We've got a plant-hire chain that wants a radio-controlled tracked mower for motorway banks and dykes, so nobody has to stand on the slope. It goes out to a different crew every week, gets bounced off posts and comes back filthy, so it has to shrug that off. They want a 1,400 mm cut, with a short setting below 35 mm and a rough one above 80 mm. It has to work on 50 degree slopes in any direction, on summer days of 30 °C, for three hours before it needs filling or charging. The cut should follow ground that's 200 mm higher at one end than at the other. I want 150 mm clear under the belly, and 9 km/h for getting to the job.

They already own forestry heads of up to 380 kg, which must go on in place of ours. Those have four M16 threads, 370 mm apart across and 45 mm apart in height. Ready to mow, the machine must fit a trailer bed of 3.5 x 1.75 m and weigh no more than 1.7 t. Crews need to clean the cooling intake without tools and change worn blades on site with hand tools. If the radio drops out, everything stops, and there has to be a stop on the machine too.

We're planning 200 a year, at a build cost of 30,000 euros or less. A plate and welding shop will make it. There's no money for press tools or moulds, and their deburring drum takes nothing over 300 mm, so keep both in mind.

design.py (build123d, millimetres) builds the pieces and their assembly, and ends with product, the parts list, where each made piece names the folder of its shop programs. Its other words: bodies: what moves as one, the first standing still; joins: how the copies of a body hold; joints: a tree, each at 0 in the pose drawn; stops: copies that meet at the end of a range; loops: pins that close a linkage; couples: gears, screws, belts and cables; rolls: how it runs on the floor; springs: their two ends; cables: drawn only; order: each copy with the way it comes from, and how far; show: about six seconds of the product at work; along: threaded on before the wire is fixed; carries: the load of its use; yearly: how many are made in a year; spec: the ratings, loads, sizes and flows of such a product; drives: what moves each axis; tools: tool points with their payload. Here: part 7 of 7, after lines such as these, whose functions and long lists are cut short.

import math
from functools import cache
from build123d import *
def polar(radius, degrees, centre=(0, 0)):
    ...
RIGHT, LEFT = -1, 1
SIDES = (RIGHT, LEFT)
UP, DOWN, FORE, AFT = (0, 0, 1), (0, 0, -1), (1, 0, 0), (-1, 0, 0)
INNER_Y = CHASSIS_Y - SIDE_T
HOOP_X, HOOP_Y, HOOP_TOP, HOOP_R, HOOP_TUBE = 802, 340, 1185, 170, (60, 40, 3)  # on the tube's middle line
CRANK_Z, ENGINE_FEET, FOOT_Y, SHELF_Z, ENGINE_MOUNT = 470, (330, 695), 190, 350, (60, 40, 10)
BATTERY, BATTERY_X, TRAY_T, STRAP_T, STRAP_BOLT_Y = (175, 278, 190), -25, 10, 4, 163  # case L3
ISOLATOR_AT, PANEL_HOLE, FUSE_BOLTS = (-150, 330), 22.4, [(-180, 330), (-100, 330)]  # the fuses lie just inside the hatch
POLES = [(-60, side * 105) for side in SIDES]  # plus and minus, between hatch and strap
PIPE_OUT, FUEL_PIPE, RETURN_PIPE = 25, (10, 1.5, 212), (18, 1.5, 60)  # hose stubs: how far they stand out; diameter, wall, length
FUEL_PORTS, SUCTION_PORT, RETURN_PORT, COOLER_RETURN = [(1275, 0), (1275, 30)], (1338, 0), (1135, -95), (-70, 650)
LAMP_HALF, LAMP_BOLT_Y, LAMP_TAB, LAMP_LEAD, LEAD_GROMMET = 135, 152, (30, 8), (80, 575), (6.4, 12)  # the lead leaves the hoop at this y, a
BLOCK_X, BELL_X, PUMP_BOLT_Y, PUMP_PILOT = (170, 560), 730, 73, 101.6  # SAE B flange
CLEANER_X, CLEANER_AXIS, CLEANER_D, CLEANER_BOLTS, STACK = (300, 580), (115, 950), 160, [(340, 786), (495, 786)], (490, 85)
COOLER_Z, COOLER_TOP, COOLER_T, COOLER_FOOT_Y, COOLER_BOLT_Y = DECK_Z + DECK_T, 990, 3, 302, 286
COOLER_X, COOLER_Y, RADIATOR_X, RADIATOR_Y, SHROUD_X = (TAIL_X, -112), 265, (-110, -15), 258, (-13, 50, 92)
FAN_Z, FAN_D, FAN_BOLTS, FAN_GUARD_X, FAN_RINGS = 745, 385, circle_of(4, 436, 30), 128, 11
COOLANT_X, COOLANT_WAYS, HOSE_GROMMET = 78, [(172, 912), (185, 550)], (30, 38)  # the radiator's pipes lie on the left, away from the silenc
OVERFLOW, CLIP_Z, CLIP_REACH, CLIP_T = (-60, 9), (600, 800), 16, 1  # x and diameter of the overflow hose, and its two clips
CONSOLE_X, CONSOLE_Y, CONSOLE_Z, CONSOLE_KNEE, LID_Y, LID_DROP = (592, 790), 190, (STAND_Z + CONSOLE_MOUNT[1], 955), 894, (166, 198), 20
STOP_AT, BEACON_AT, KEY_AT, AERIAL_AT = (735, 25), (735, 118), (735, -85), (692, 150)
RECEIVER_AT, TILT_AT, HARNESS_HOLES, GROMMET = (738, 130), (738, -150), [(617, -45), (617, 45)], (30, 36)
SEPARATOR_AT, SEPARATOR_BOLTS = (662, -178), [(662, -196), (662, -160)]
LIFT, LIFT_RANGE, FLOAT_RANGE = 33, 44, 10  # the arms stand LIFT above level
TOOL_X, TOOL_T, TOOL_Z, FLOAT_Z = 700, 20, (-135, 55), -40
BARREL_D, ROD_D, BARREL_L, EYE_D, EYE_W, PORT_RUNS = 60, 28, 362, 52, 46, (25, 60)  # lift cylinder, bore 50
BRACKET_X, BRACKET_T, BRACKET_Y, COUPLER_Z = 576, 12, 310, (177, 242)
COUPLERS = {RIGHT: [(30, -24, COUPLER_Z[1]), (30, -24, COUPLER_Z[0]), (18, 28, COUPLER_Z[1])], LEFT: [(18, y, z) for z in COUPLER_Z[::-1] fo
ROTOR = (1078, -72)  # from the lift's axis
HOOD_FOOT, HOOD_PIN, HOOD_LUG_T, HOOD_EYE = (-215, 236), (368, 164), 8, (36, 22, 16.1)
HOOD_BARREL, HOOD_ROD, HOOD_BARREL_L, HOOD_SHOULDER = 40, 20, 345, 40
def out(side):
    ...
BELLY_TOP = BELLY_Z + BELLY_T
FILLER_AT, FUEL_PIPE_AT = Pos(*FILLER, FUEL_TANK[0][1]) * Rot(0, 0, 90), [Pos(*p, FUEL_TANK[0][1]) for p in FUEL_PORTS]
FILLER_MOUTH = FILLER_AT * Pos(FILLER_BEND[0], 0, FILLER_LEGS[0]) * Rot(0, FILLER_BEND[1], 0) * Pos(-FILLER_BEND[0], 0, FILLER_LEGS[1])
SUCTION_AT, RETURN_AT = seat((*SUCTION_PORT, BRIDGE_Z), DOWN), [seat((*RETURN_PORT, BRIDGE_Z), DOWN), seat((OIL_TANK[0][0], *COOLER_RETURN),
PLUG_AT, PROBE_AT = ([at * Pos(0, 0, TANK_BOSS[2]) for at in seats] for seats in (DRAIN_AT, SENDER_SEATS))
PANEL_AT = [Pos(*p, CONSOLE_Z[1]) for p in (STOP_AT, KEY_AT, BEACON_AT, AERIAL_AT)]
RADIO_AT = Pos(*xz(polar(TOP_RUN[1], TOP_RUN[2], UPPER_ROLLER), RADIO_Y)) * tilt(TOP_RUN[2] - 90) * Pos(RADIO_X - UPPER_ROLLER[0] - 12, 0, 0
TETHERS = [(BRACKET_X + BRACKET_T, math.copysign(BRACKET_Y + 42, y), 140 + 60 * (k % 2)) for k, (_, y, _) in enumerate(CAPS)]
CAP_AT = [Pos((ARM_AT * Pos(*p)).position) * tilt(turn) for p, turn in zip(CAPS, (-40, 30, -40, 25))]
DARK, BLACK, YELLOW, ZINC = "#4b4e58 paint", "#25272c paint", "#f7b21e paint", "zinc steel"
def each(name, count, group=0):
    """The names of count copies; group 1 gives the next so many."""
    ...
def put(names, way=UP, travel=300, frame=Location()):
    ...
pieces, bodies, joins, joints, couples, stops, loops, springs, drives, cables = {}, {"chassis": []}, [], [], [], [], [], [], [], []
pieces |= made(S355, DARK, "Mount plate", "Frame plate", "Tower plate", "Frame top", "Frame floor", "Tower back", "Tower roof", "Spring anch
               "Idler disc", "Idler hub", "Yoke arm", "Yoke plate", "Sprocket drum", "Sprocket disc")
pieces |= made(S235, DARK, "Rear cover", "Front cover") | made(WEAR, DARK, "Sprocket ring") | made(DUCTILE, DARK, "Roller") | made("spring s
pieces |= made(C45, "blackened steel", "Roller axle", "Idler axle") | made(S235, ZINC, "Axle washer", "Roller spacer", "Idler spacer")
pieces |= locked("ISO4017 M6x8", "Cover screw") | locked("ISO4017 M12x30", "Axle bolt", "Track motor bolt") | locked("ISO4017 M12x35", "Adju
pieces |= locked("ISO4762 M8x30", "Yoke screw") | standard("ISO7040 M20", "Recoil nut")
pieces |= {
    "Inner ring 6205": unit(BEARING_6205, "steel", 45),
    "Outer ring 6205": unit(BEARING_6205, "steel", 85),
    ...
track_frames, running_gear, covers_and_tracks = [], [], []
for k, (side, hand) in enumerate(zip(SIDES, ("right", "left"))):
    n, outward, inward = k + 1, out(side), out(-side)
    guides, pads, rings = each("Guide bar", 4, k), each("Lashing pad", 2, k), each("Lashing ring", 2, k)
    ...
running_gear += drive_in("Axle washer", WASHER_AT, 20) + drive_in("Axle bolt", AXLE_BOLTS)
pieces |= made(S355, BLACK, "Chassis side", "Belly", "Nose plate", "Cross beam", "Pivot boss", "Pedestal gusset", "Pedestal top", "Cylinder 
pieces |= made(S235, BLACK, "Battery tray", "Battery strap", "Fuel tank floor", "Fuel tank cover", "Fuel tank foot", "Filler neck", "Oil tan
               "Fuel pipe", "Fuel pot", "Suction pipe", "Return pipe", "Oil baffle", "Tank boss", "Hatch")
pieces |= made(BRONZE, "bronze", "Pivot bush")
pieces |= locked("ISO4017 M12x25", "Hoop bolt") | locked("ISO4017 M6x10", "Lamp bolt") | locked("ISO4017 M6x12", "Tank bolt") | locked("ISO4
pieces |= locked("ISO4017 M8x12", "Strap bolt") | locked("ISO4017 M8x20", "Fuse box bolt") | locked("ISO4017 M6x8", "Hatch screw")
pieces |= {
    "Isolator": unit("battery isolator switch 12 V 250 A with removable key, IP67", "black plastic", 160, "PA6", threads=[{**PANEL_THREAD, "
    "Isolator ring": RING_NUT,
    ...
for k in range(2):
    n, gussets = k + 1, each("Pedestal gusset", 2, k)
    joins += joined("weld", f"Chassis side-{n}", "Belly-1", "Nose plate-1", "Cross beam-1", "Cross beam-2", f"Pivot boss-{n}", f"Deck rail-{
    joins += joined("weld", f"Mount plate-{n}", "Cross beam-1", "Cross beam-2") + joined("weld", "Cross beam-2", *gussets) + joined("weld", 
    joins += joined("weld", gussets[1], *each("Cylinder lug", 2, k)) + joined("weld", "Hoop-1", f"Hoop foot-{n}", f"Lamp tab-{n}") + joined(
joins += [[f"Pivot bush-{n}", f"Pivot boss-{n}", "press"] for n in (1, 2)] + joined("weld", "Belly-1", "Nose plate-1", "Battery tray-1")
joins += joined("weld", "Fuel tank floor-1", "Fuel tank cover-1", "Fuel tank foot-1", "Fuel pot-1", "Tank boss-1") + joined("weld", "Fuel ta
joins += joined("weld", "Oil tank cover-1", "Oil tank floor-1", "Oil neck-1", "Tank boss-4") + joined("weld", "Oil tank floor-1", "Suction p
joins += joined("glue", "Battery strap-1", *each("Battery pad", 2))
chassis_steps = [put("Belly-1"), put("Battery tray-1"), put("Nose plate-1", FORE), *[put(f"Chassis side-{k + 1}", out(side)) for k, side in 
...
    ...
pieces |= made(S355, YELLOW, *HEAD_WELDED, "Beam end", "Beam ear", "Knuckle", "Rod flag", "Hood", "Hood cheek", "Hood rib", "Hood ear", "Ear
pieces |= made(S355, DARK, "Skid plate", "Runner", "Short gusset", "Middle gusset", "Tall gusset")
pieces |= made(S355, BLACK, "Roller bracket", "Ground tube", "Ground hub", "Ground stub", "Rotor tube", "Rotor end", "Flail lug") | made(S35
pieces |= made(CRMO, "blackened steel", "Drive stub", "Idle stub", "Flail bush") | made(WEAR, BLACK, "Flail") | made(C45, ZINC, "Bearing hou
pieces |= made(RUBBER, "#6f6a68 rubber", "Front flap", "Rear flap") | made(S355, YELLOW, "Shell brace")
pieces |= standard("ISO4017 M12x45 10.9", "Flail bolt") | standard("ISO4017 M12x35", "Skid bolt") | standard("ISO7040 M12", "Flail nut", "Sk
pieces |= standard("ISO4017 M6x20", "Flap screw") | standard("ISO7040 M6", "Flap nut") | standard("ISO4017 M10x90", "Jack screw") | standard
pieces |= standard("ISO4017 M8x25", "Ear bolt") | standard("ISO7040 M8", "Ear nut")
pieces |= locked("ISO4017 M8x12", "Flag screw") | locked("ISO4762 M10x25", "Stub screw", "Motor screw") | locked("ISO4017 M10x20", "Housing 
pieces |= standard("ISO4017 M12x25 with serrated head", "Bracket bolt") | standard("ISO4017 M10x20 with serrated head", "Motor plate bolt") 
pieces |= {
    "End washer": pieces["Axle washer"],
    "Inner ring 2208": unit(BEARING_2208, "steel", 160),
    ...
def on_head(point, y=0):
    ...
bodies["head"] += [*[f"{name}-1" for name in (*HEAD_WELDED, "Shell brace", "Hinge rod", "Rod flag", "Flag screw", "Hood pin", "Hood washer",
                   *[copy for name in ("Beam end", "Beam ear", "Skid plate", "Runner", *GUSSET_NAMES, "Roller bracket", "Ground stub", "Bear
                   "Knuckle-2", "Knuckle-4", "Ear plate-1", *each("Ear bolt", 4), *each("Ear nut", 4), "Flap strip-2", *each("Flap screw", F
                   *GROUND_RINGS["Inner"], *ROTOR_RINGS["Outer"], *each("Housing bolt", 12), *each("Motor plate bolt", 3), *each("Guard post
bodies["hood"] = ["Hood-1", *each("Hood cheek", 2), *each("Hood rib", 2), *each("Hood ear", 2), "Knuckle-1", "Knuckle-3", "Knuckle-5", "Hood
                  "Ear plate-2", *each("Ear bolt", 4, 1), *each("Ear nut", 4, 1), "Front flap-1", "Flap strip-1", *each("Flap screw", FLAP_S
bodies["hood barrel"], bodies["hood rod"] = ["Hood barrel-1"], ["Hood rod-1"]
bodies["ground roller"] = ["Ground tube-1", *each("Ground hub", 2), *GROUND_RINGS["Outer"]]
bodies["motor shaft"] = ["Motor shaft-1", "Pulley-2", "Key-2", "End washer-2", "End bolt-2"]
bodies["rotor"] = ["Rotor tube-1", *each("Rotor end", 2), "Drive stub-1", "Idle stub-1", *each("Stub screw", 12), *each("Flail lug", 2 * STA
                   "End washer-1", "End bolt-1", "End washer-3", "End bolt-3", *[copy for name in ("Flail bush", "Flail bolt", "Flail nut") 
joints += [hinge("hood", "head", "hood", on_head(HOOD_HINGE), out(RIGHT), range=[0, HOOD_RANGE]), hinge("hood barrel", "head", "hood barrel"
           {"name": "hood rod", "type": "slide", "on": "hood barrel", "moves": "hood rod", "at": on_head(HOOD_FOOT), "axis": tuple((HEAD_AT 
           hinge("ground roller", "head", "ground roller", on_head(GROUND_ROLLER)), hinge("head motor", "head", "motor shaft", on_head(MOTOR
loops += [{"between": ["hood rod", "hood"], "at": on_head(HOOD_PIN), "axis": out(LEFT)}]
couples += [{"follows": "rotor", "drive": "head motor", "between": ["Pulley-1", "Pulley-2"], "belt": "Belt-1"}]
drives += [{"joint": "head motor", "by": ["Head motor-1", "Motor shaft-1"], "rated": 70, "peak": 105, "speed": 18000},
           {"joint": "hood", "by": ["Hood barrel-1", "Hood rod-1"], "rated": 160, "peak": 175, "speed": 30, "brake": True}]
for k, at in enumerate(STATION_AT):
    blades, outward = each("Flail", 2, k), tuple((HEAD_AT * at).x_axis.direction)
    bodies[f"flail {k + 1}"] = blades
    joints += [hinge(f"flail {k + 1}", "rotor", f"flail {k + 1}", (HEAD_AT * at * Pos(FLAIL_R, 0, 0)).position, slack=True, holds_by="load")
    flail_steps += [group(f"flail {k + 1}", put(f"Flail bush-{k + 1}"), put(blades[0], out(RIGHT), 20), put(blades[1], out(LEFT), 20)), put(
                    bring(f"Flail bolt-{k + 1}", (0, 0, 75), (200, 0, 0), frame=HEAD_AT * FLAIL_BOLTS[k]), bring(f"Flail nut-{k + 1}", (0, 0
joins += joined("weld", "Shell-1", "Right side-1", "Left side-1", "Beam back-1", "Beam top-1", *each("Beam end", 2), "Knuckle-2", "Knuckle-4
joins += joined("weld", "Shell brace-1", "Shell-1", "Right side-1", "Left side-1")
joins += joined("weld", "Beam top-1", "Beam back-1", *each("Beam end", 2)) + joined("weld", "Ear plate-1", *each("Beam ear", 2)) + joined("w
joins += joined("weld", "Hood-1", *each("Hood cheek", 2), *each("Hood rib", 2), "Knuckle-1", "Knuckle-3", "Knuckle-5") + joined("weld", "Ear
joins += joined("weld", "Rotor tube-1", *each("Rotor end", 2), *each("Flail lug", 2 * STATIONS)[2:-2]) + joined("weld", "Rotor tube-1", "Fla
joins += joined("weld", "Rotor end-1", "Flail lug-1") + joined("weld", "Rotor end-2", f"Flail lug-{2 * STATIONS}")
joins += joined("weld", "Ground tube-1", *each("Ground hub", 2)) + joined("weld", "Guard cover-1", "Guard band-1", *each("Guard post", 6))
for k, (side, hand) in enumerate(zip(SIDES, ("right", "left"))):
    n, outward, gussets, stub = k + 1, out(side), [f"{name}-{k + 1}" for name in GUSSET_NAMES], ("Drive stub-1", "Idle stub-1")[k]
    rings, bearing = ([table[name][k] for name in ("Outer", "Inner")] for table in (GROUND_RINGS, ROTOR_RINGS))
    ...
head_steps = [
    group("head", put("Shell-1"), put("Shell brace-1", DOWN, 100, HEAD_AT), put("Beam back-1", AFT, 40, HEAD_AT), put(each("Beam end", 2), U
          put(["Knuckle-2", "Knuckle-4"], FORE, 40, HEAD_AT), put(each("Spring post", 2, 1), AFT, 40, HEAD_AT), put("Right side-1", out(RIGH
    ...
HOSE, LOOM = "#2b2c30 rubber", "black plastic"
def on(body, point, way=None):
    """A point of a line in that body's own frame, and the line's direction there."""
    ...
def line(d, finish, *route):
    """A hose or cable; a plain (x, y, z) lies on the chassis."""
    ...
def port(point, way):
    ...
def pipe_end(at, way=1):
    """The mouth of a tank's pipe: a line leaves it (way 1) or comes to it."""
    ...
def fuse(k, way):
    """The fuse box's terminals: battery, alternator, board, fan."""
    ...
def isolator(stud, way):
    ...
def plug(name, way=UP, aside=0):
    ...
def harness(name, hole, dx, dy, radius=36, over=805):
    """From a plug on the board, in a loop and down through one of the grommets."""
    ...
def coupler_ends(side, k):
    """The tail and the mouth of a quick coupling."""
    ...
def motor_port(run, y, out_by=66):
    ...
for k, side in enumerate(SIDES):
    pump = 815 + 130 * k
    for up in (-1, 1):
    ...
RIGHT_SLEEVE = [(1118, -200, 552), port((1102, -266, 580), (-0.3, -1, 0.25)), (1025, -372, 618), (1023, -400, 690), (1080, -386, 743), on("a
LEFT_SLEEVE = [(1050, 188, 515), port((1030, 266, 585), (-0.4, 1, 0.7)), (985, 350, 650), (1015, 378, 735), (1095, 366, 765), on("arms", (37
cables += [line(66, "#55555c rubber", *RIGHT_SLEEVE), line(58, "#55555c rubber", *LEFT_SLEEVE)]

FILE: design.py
for k, (d, x, high) in enumerate(((30, 1115, 435), (30, 1075, 425), (16, 1112, 475))):
    _, y, z = COUPLERS[RIGHT][k]
    cables += [line(d, HOSE, port((x, -56, high), (0, -1, 0.3)), ((x + 1122) / 2, -135, high / 2 + 255), *RIGHT_SLEEVE),
               line(d - 8, ZINC, on("arms", (430, y - BRACKET_Y, 240 + z / 4)), on("arms", (500, y - BRACKET_Y, z + 14)), coupler_ends(RIGHT, k)[0])]
cables += [line(32, HOSE, coupler_ends(RIGHT, 0)[1], on("head", (-190, -338, 335)), on("head", (-70, -375, 372)), on("head", (5, -460, 372)), on("head", (-30, -550, 345)), motor_port(22, -570)),
           line(32, HOSE, coupler_ends(RIGHT, 1)[1], on("head", (-170, -334, 262)), on("head", (-30, -360, 305)), on("head", (45, -450, 335)), on("head", (5, -545, 315)), motor_port(-22, -570)),
           line(18, HOSE, coupler_ends(RIGHT, 2)[1], on("head", (-220, -290, 340)), on("head", (-120, -330, 400)), on("head", (-50, -430, 412)), on("head", (-45, -560, 375)), motor_port(0, -600))]
# The spare pair of couplings is teed to the hood's valve section
for k in range(4):
    cables += [line(14, HOSE, port((1372 + 16 * k, -170, 540), UP), (1376 + 16 * k, -90, 600), (1372 + 12 * k, 55 + 8 * k, 520), (1270, 85 + 12 * k, 465), (1130, 110 + 12 * k, 450), *LEFT_SLEEVE, coupler_ends(LEFT, k)[0])]
for k in range(2):
    cables += [line(16, HOSE, coupler_ends(LEFT, k)[1], on("head", (-190 + 60 * k, 290 + 40 * k, 300)), on("head", (-70 + 90 * k, 190 + 30 * k, 275 - 30 * k)),
                    on("hood barrel", (HOOD_EYE[0] + PORT_RUNS[k], 10, HOOD_BARREL / 2 + 10), (-0.6, -1, 0)))]
cables += [
    line(30, HOSE, pipe_end(SUCTION_AT), port((1258, SUCTION_PORT[1], 475), AFT)),  # to both gear pumps
    line(16, HOSE, port((1225, -44, 455), out(RIGHT)), port((1290, -150, 515), FORE)),  # working pump to the valves
    line(20, HOSE, port((1290, -165, 475), AFT), pipe_end(RETURN_AT[0], -1)),
    line(16, HOSE, port((1175, -44, 440), out(RIGHT)), (1160, -150, 440), port((1076, -190, 455), AFT)),  # charge pump, filter, piston pumps
    line(16, HOSE, port((1036, -142, 465), out(LEFT)), port((1036, -56, 465), out(LEFT))),
    line(12, HOSE, port((1076, -195, 480), FORE), port((1290, -195, 505), FORE)),  # charge pressure from the filter to the valves of brakes and speed range
    line(22, HOSE, port((775, 56, 470), out(LEFT)), (740, 160, 452), (620, 197, 440), (300, 190, 440), port((-80, 178, 432), AFT), port((-157, 178, COOLER_Z + 8), UP)),  # case drains to the cooler
    line(22, HOSE, port((-157, -178, COOLER_Z + 8), DOWN), port((-80, -178, 432), FORE), (300, -190, 440), (600, -197, 440), (720, -175, 490), (765, -110, 595), pipe_end(RETURN_AT[1], -1)),
    # Coolant and air, in moulded hoses, and fuel
    line(38, HOSE, port((COOLANT_X, *COOLANT_WAYS[0]), FORE), (135, 135, 870), port((BLOCK_X[0] + 5, 65, 785), (1, -0.5, -0.5))),
    line(38, HOSE, port((COOLANT_X, *COOLANT_WAYS[1]), FORE), port((138, 140, 555), (1, -1.2, 0))),
    line(OVERFLOW[1], "#d9dadf plastic", port((-62, -172, 1000), out(RIGHT)), (-72, -255, 1000), (-85, -278, 950),
         *[port((OVERFLOW[0], -RADIATOR_Y - OVERFLOW[1] / 2 - 1.6 * CLIP_T, z), DOWN) for z in (CLIP_Z[1] + 10, CLIP_Z[0] - 10, 515)]),
    line(46, HOSE, port((CLEANER_X[0] - 18, *CLEANER_AXIS), AFT), (215, 112, 905), port((240, 120, 806), (0.6, 0, -1))),
    line(10, HOSE, pipe_end(FUEL_PIPE_AT[0]), (1274, -40, 441), (1230, -100, 434), (1165, -135, 428), (1080, -195, 420), (900, -190, 420), (790, -185, 600), port((SEPARATOR_AT[0] + 48, SEPARATOR_AT[1], 686), AFT)),
    line(10, HOSE, port((SEPARATOR_AT[0] - 48, SEPARATOR_AT[1], 686), AFT), (575, -140, 686), (578, 100, 700), (530, 170, 745), port((465, 175, 750), AFT)),
    line(10, HOSE, port((465, 200, 750), FORE), (560, 200, 690), (640, 200, 520), (780, 175, 440), (1000, 165, 440), (1165, 125, 436), (1235, 108, 438), (1272, 68, 441), pipe_end(FUEL_PIPE_AT[1], -1)),  # leak-off
]
PLUS, MINUS = (port((BATTERY_X + x, y, BELLY_TOP + BATTERY[2] + 18), UP) for x, y in POLES)
COILS = [port((815 + 130 * k, side * 122, CRANK_Z + 77), (1, 0, -0.8)) for k in range(3) for side in SIDES]
cables += [
    line(12, "red plastic", PLUS, (-40, -118, 440), (100, -150, 490), (300, -170, 545), (390, -160, 598), port((450, -150, 596), FORE)),  # starter
    line(8, "red plastic", PLUS, (-87, -135, 418), (-92, -182, 408), fuse(0, DOWN)),
    line(10, "red plastic", port((205, -160, 583), DOWN), (170, -175, 500), (-60, -204, 430), fuse(1, DOWN)),  # alternator
    line(10, LOOM, *harness("supply", 0, 0, -8), (620, -115, 650), (600, -190, 610), (530, -208, 490), (200, -208, 470), (-80, -208, 445), fuse(2, DOWN)),
    line(12, LOOM, fuse(3, UP), (-110, -204, 465), (0, -185, 470), (65, -155, 490), (88, -125, 560), (88, -115, 690), port((SHROUD_X[1] + 40, -58, FAN_Z), (0, 1, 0.3))),  # fan
    line(12, LOOM, MINUS, (-105, 133, 424), (-131, 172, 395), isolator(1, DOWN)),
    line(12, LOOM, isolator(-1, DOWN), (-115, 185, 265), (50, 185, 270), (85, 155, 360), port((138, 120, 425), (1, -0.3, 0.4))),  # earth of engine and starter
    line(10, LOOM, port((FUSE_BOLTS[0][0], 18 - INNER_Y, FUSE_BOLTS[0][1] - 30), DOWN), (-170, -160, 245), (-165, 0, 235), (-165, 140, 245), isolator(-1, UP)),  # earth of board and fan
    *[line(6, LOOM, *harness("pumps", 0, 8 - 8 * (k // 2), 5, 22, 795), (690, -40, 640), *[(x, coil[1].Y * 0.85, 568) for x in (760, 860, 990) if x < coil[1].X - 50], coil) for k, coil in enumerate(COILS)],
    line(10, LOOM, *harness("valves", 1, 4, -7), (690, 40, 625), (860, 30, 571), (1150, 30, 568), (1270, -5, 545), port((1315, -65, 520), out(RIGHT))),
    line(4, LOOM, port((1315, -65, 520), out(LEFT)), (1335, -30, 490), port((PROBE_AT[0] * Pos(0, 0, 28)).position, DOWN)),  # the level senders branch off the valves' lead
    line(4, LOOM, port((1315, -65, 520), out(LEFT)), (1365, -35, 560), (1378, 0, 690), (1350, 30, 745), (1215, 55, 815), port((PROBE_AT[1] * Pos(0, 0, 28)).position, -PROBE_AT[1].z_axis.direction)),
    line(10, LOOM, *harness("engine", 1, -7, 2, over=820), (590, 115, 660), (480, 128, 690), port((300, 140, 640), AFT)),  # run solenoid, throttle, starter, senders and speed sensor
    line(4, LOOM, *harness("engine", 0, -10, -3, 30, 835), (598, -100, 662), (572, -192, 640), (490, -208, 575), (330, -208, 550), (170, -205, 550), (104, -145, 585), (100, -120, 710), port((SHROUD_X[1] + 40, -58, FAN_Z + 10), (-0.1, 1, 0.2))),  # the fan's speed, low down and clear of the exhaust
    line(6, LOOM, *harness("lamps", 1, 6, 7, 24, 780), (670, 140, 630), (690, 290, 585), *[port((HOOP_X - HOOP_TUBE[0] / 2 + run, HOOP_Y, LAMP_LEAD[1]), FORE) for run in (-8, 8)], port((HOOP_X + 5, HOOP_Y, 605), UP),
         *[port((HOOP_X, *polar(HOOP_R, angle, (HOOP_Y - HOOP_R, HOOP_TOP - HOOP_R))), (0, *polar(1, angle + 90))) for angle in (0, 45, 90)],
         port((HOOP_X, LAMP_LEAD[0] + 26, HOOP_TOP + 4), out(RIGHT)), port((HOOP_X, LAMP_LEAD[0], HOOP_TOP - 18), DOWN), port((HOOP_X, LAMP_LEAD[0], HOOP_TOP - 32), DOWN)),
    *[line(6, LOOM, plug("panel", UP, 4 * k - 4), port((at * Pos(0, 0, -depth)).position, UP)) for k, (at, depth) in enumerate(((PANEL_AT[1], 45), (PANEL_AT[0], 45), (PANEL_AT[2], 16)))],
    line(6, LOOM, plug("CAN"), (742, 85, 835), port((*RECEIVER_AT, CONSOLE_Z[0] + 63), DOWN)),
    line(6, LOOM, plug("CAN", UP, -5), (730, -60, 835), port((*TILT_AT, CONSOLE_Z[0] + 40), DOWN)),
    line(4, LOOM, port((RECEIVER_AT[0] - 15, RECEIVER_AT[1] + 22, CONSOLE_Z[0] + 47), UP), port((*AERIAL_AT, CONSOLE_Z[1] - 16), UP)),
]
for k, (at, anchor) in enumerate(zip(CAP_AT, TETHERS)):
    name = f"dust cap {k + 1}"
    bodies[name] = [f"Dust cap-{k + 1}"]
    joints += [{"name": name, "type": "ball", "on": "arms", "moves": name, "at": tuple((at * Pos(0, 0, 25)).position), "axis": tuple(at.z_axis.direction), "slack": True}]
    cables += [line(5, "#3d6fd6 plastic", on("arms", anchor, FORE), *[(body, (at * Pos(0, 0, z)).position, -at.z_axis.direction) for body, z in (("arms", 40), (name, 10))])]

product = {
    "name": "Remote-controlled tracked slope mower",
    "yearly": 200,
    "pieces": pieces,
    "bodies": bodies,
    "joins": joins,
    "joints": joints,
    "stops": stops,
    "loops": loops,
    "couples": couples,
    "springs": springs,
    "drives": drives,
    # Rails. 12 V, 70 Ah battery, with an isolator in its earth lead: starter (150 A, unfused); and through the fuse box the 100 A alternator (125 A fuse),
    #   the fan (65 A, 80 A fuse, its own driver, PWM from the board) and the board (15 A, 30 A fuse, plug "supply"). The leads of fan and board have two cores.
    # 12 V switched, 10 A: behind the board's two stop relays in series. Each coil runs through the key switch, a contact of the stop button, a stop contact of the receiver (plugs "panel" and "CAN")
    #   and a switch of the processor's, which reads both stop lines, both relays and each pump coil's return, drops the relays on any fault and closes them only at a new start.
    #   It feeds the six pump coils (1.2 A each, three at a time: right track, left track, head; 5 A resettable fuse, plug "pumps"), the seven valve coils (1.3 A each, four at a time: lift up, down and float,
    #   hood open and shut, brake release, speed range; 7 A, plug "valves") and the engine's run solenoid (1 A; 2 A, plug "engine"). Without it the pumps centre, the brakes close and the engine stops.
    # 12 V fused: lamp (two banks of 1.5 A; 4 A, plug "lamps"); key switch, beacon, receiver and tilt sensor (1 A; 2 A, plugs "panel" and "CAN"). Each coil and lamp has its own low-side switch and diode.
    # 5 V, 0.2 A, from the board's regulator: processor, CAN transceiver, the senders of hydraulic pressure and of both tanks' levels (plug "valves"), and of the engine's oil pressure, heat and speed (plug "engine").
    "cables": cables,
    "tools": [{"on": "Tool plate-1", "at": on_head((-ROTOR[0] + TOOL_X, 0)), "payload_kg": 380}],
    "rolls": {"along": FORE, "wheels": [["right track", "Sprocket ring-1"], ["left track", "Sprocket ring-2"]], "driven_by": "right track"},
    "carries": [{"on": ["Tool plate-1"], "newtons": 3700}],
    "spec": {"grams": 1480000, "size": [2900, 1500, None], "volts": 12,
             "flows": [{"of": "diesel", "bar": 0.1, "in": tuple((FILLER_MOUTH * Pos(0, 0, -20)).position), "out": tuple((FUEL_PIPE_AT[0] * Pos(0, 0, PIPE_OUT - 5)).position), "bore": 6},
                       {"of": "hydraulic oil", "bar": 0.1, "in": tuple((RETURN_AT[0] * Pos(0, 0, PIPE_OUT - 5)).position), "out": tuple((SUCTION_AT * Pos(0, 0, PIPE_OUT - 5)).position), "bore": 12}]},
    "order": [*chassis_steps, *tank_steps, *battery_steps, *engine_steps, *oil_tank_steps, *lift_steps, *running_gear, *covers_and_tracks, *console_steps, *exhaust_steps, *bonnet_steps, *hoop_steps,
              *cage_steps, *head_steps, *[put(each("Dust cap", 2, k), out(side), 600) for k, side in enumerate(SIDES)], put(bodies["transmitter"], UP, 300, RADIO_AT)],
    "show": [{"move": {"transmitter": 300}, "seconds": 0.4},
             {"move": {"lift": 1 - LIFT, "head motor": 720, "fan": 720}, "seconds": 1.4},
             {"move": {"right track": 400, "left track": 400, "head motor": 2880, "fan": 2880}, "seconds": 2.2, "steady": True},
             {"move": {"lift": -18, "float": 8, "hood": 40, "head motor": 3600, "fan": 3600}, "seconds": 1},
             {"move": {"lift": 0, "float": 0, "hood": 0, "head motor": 3960, "fan": 4320}, "seconds": 1}],
}
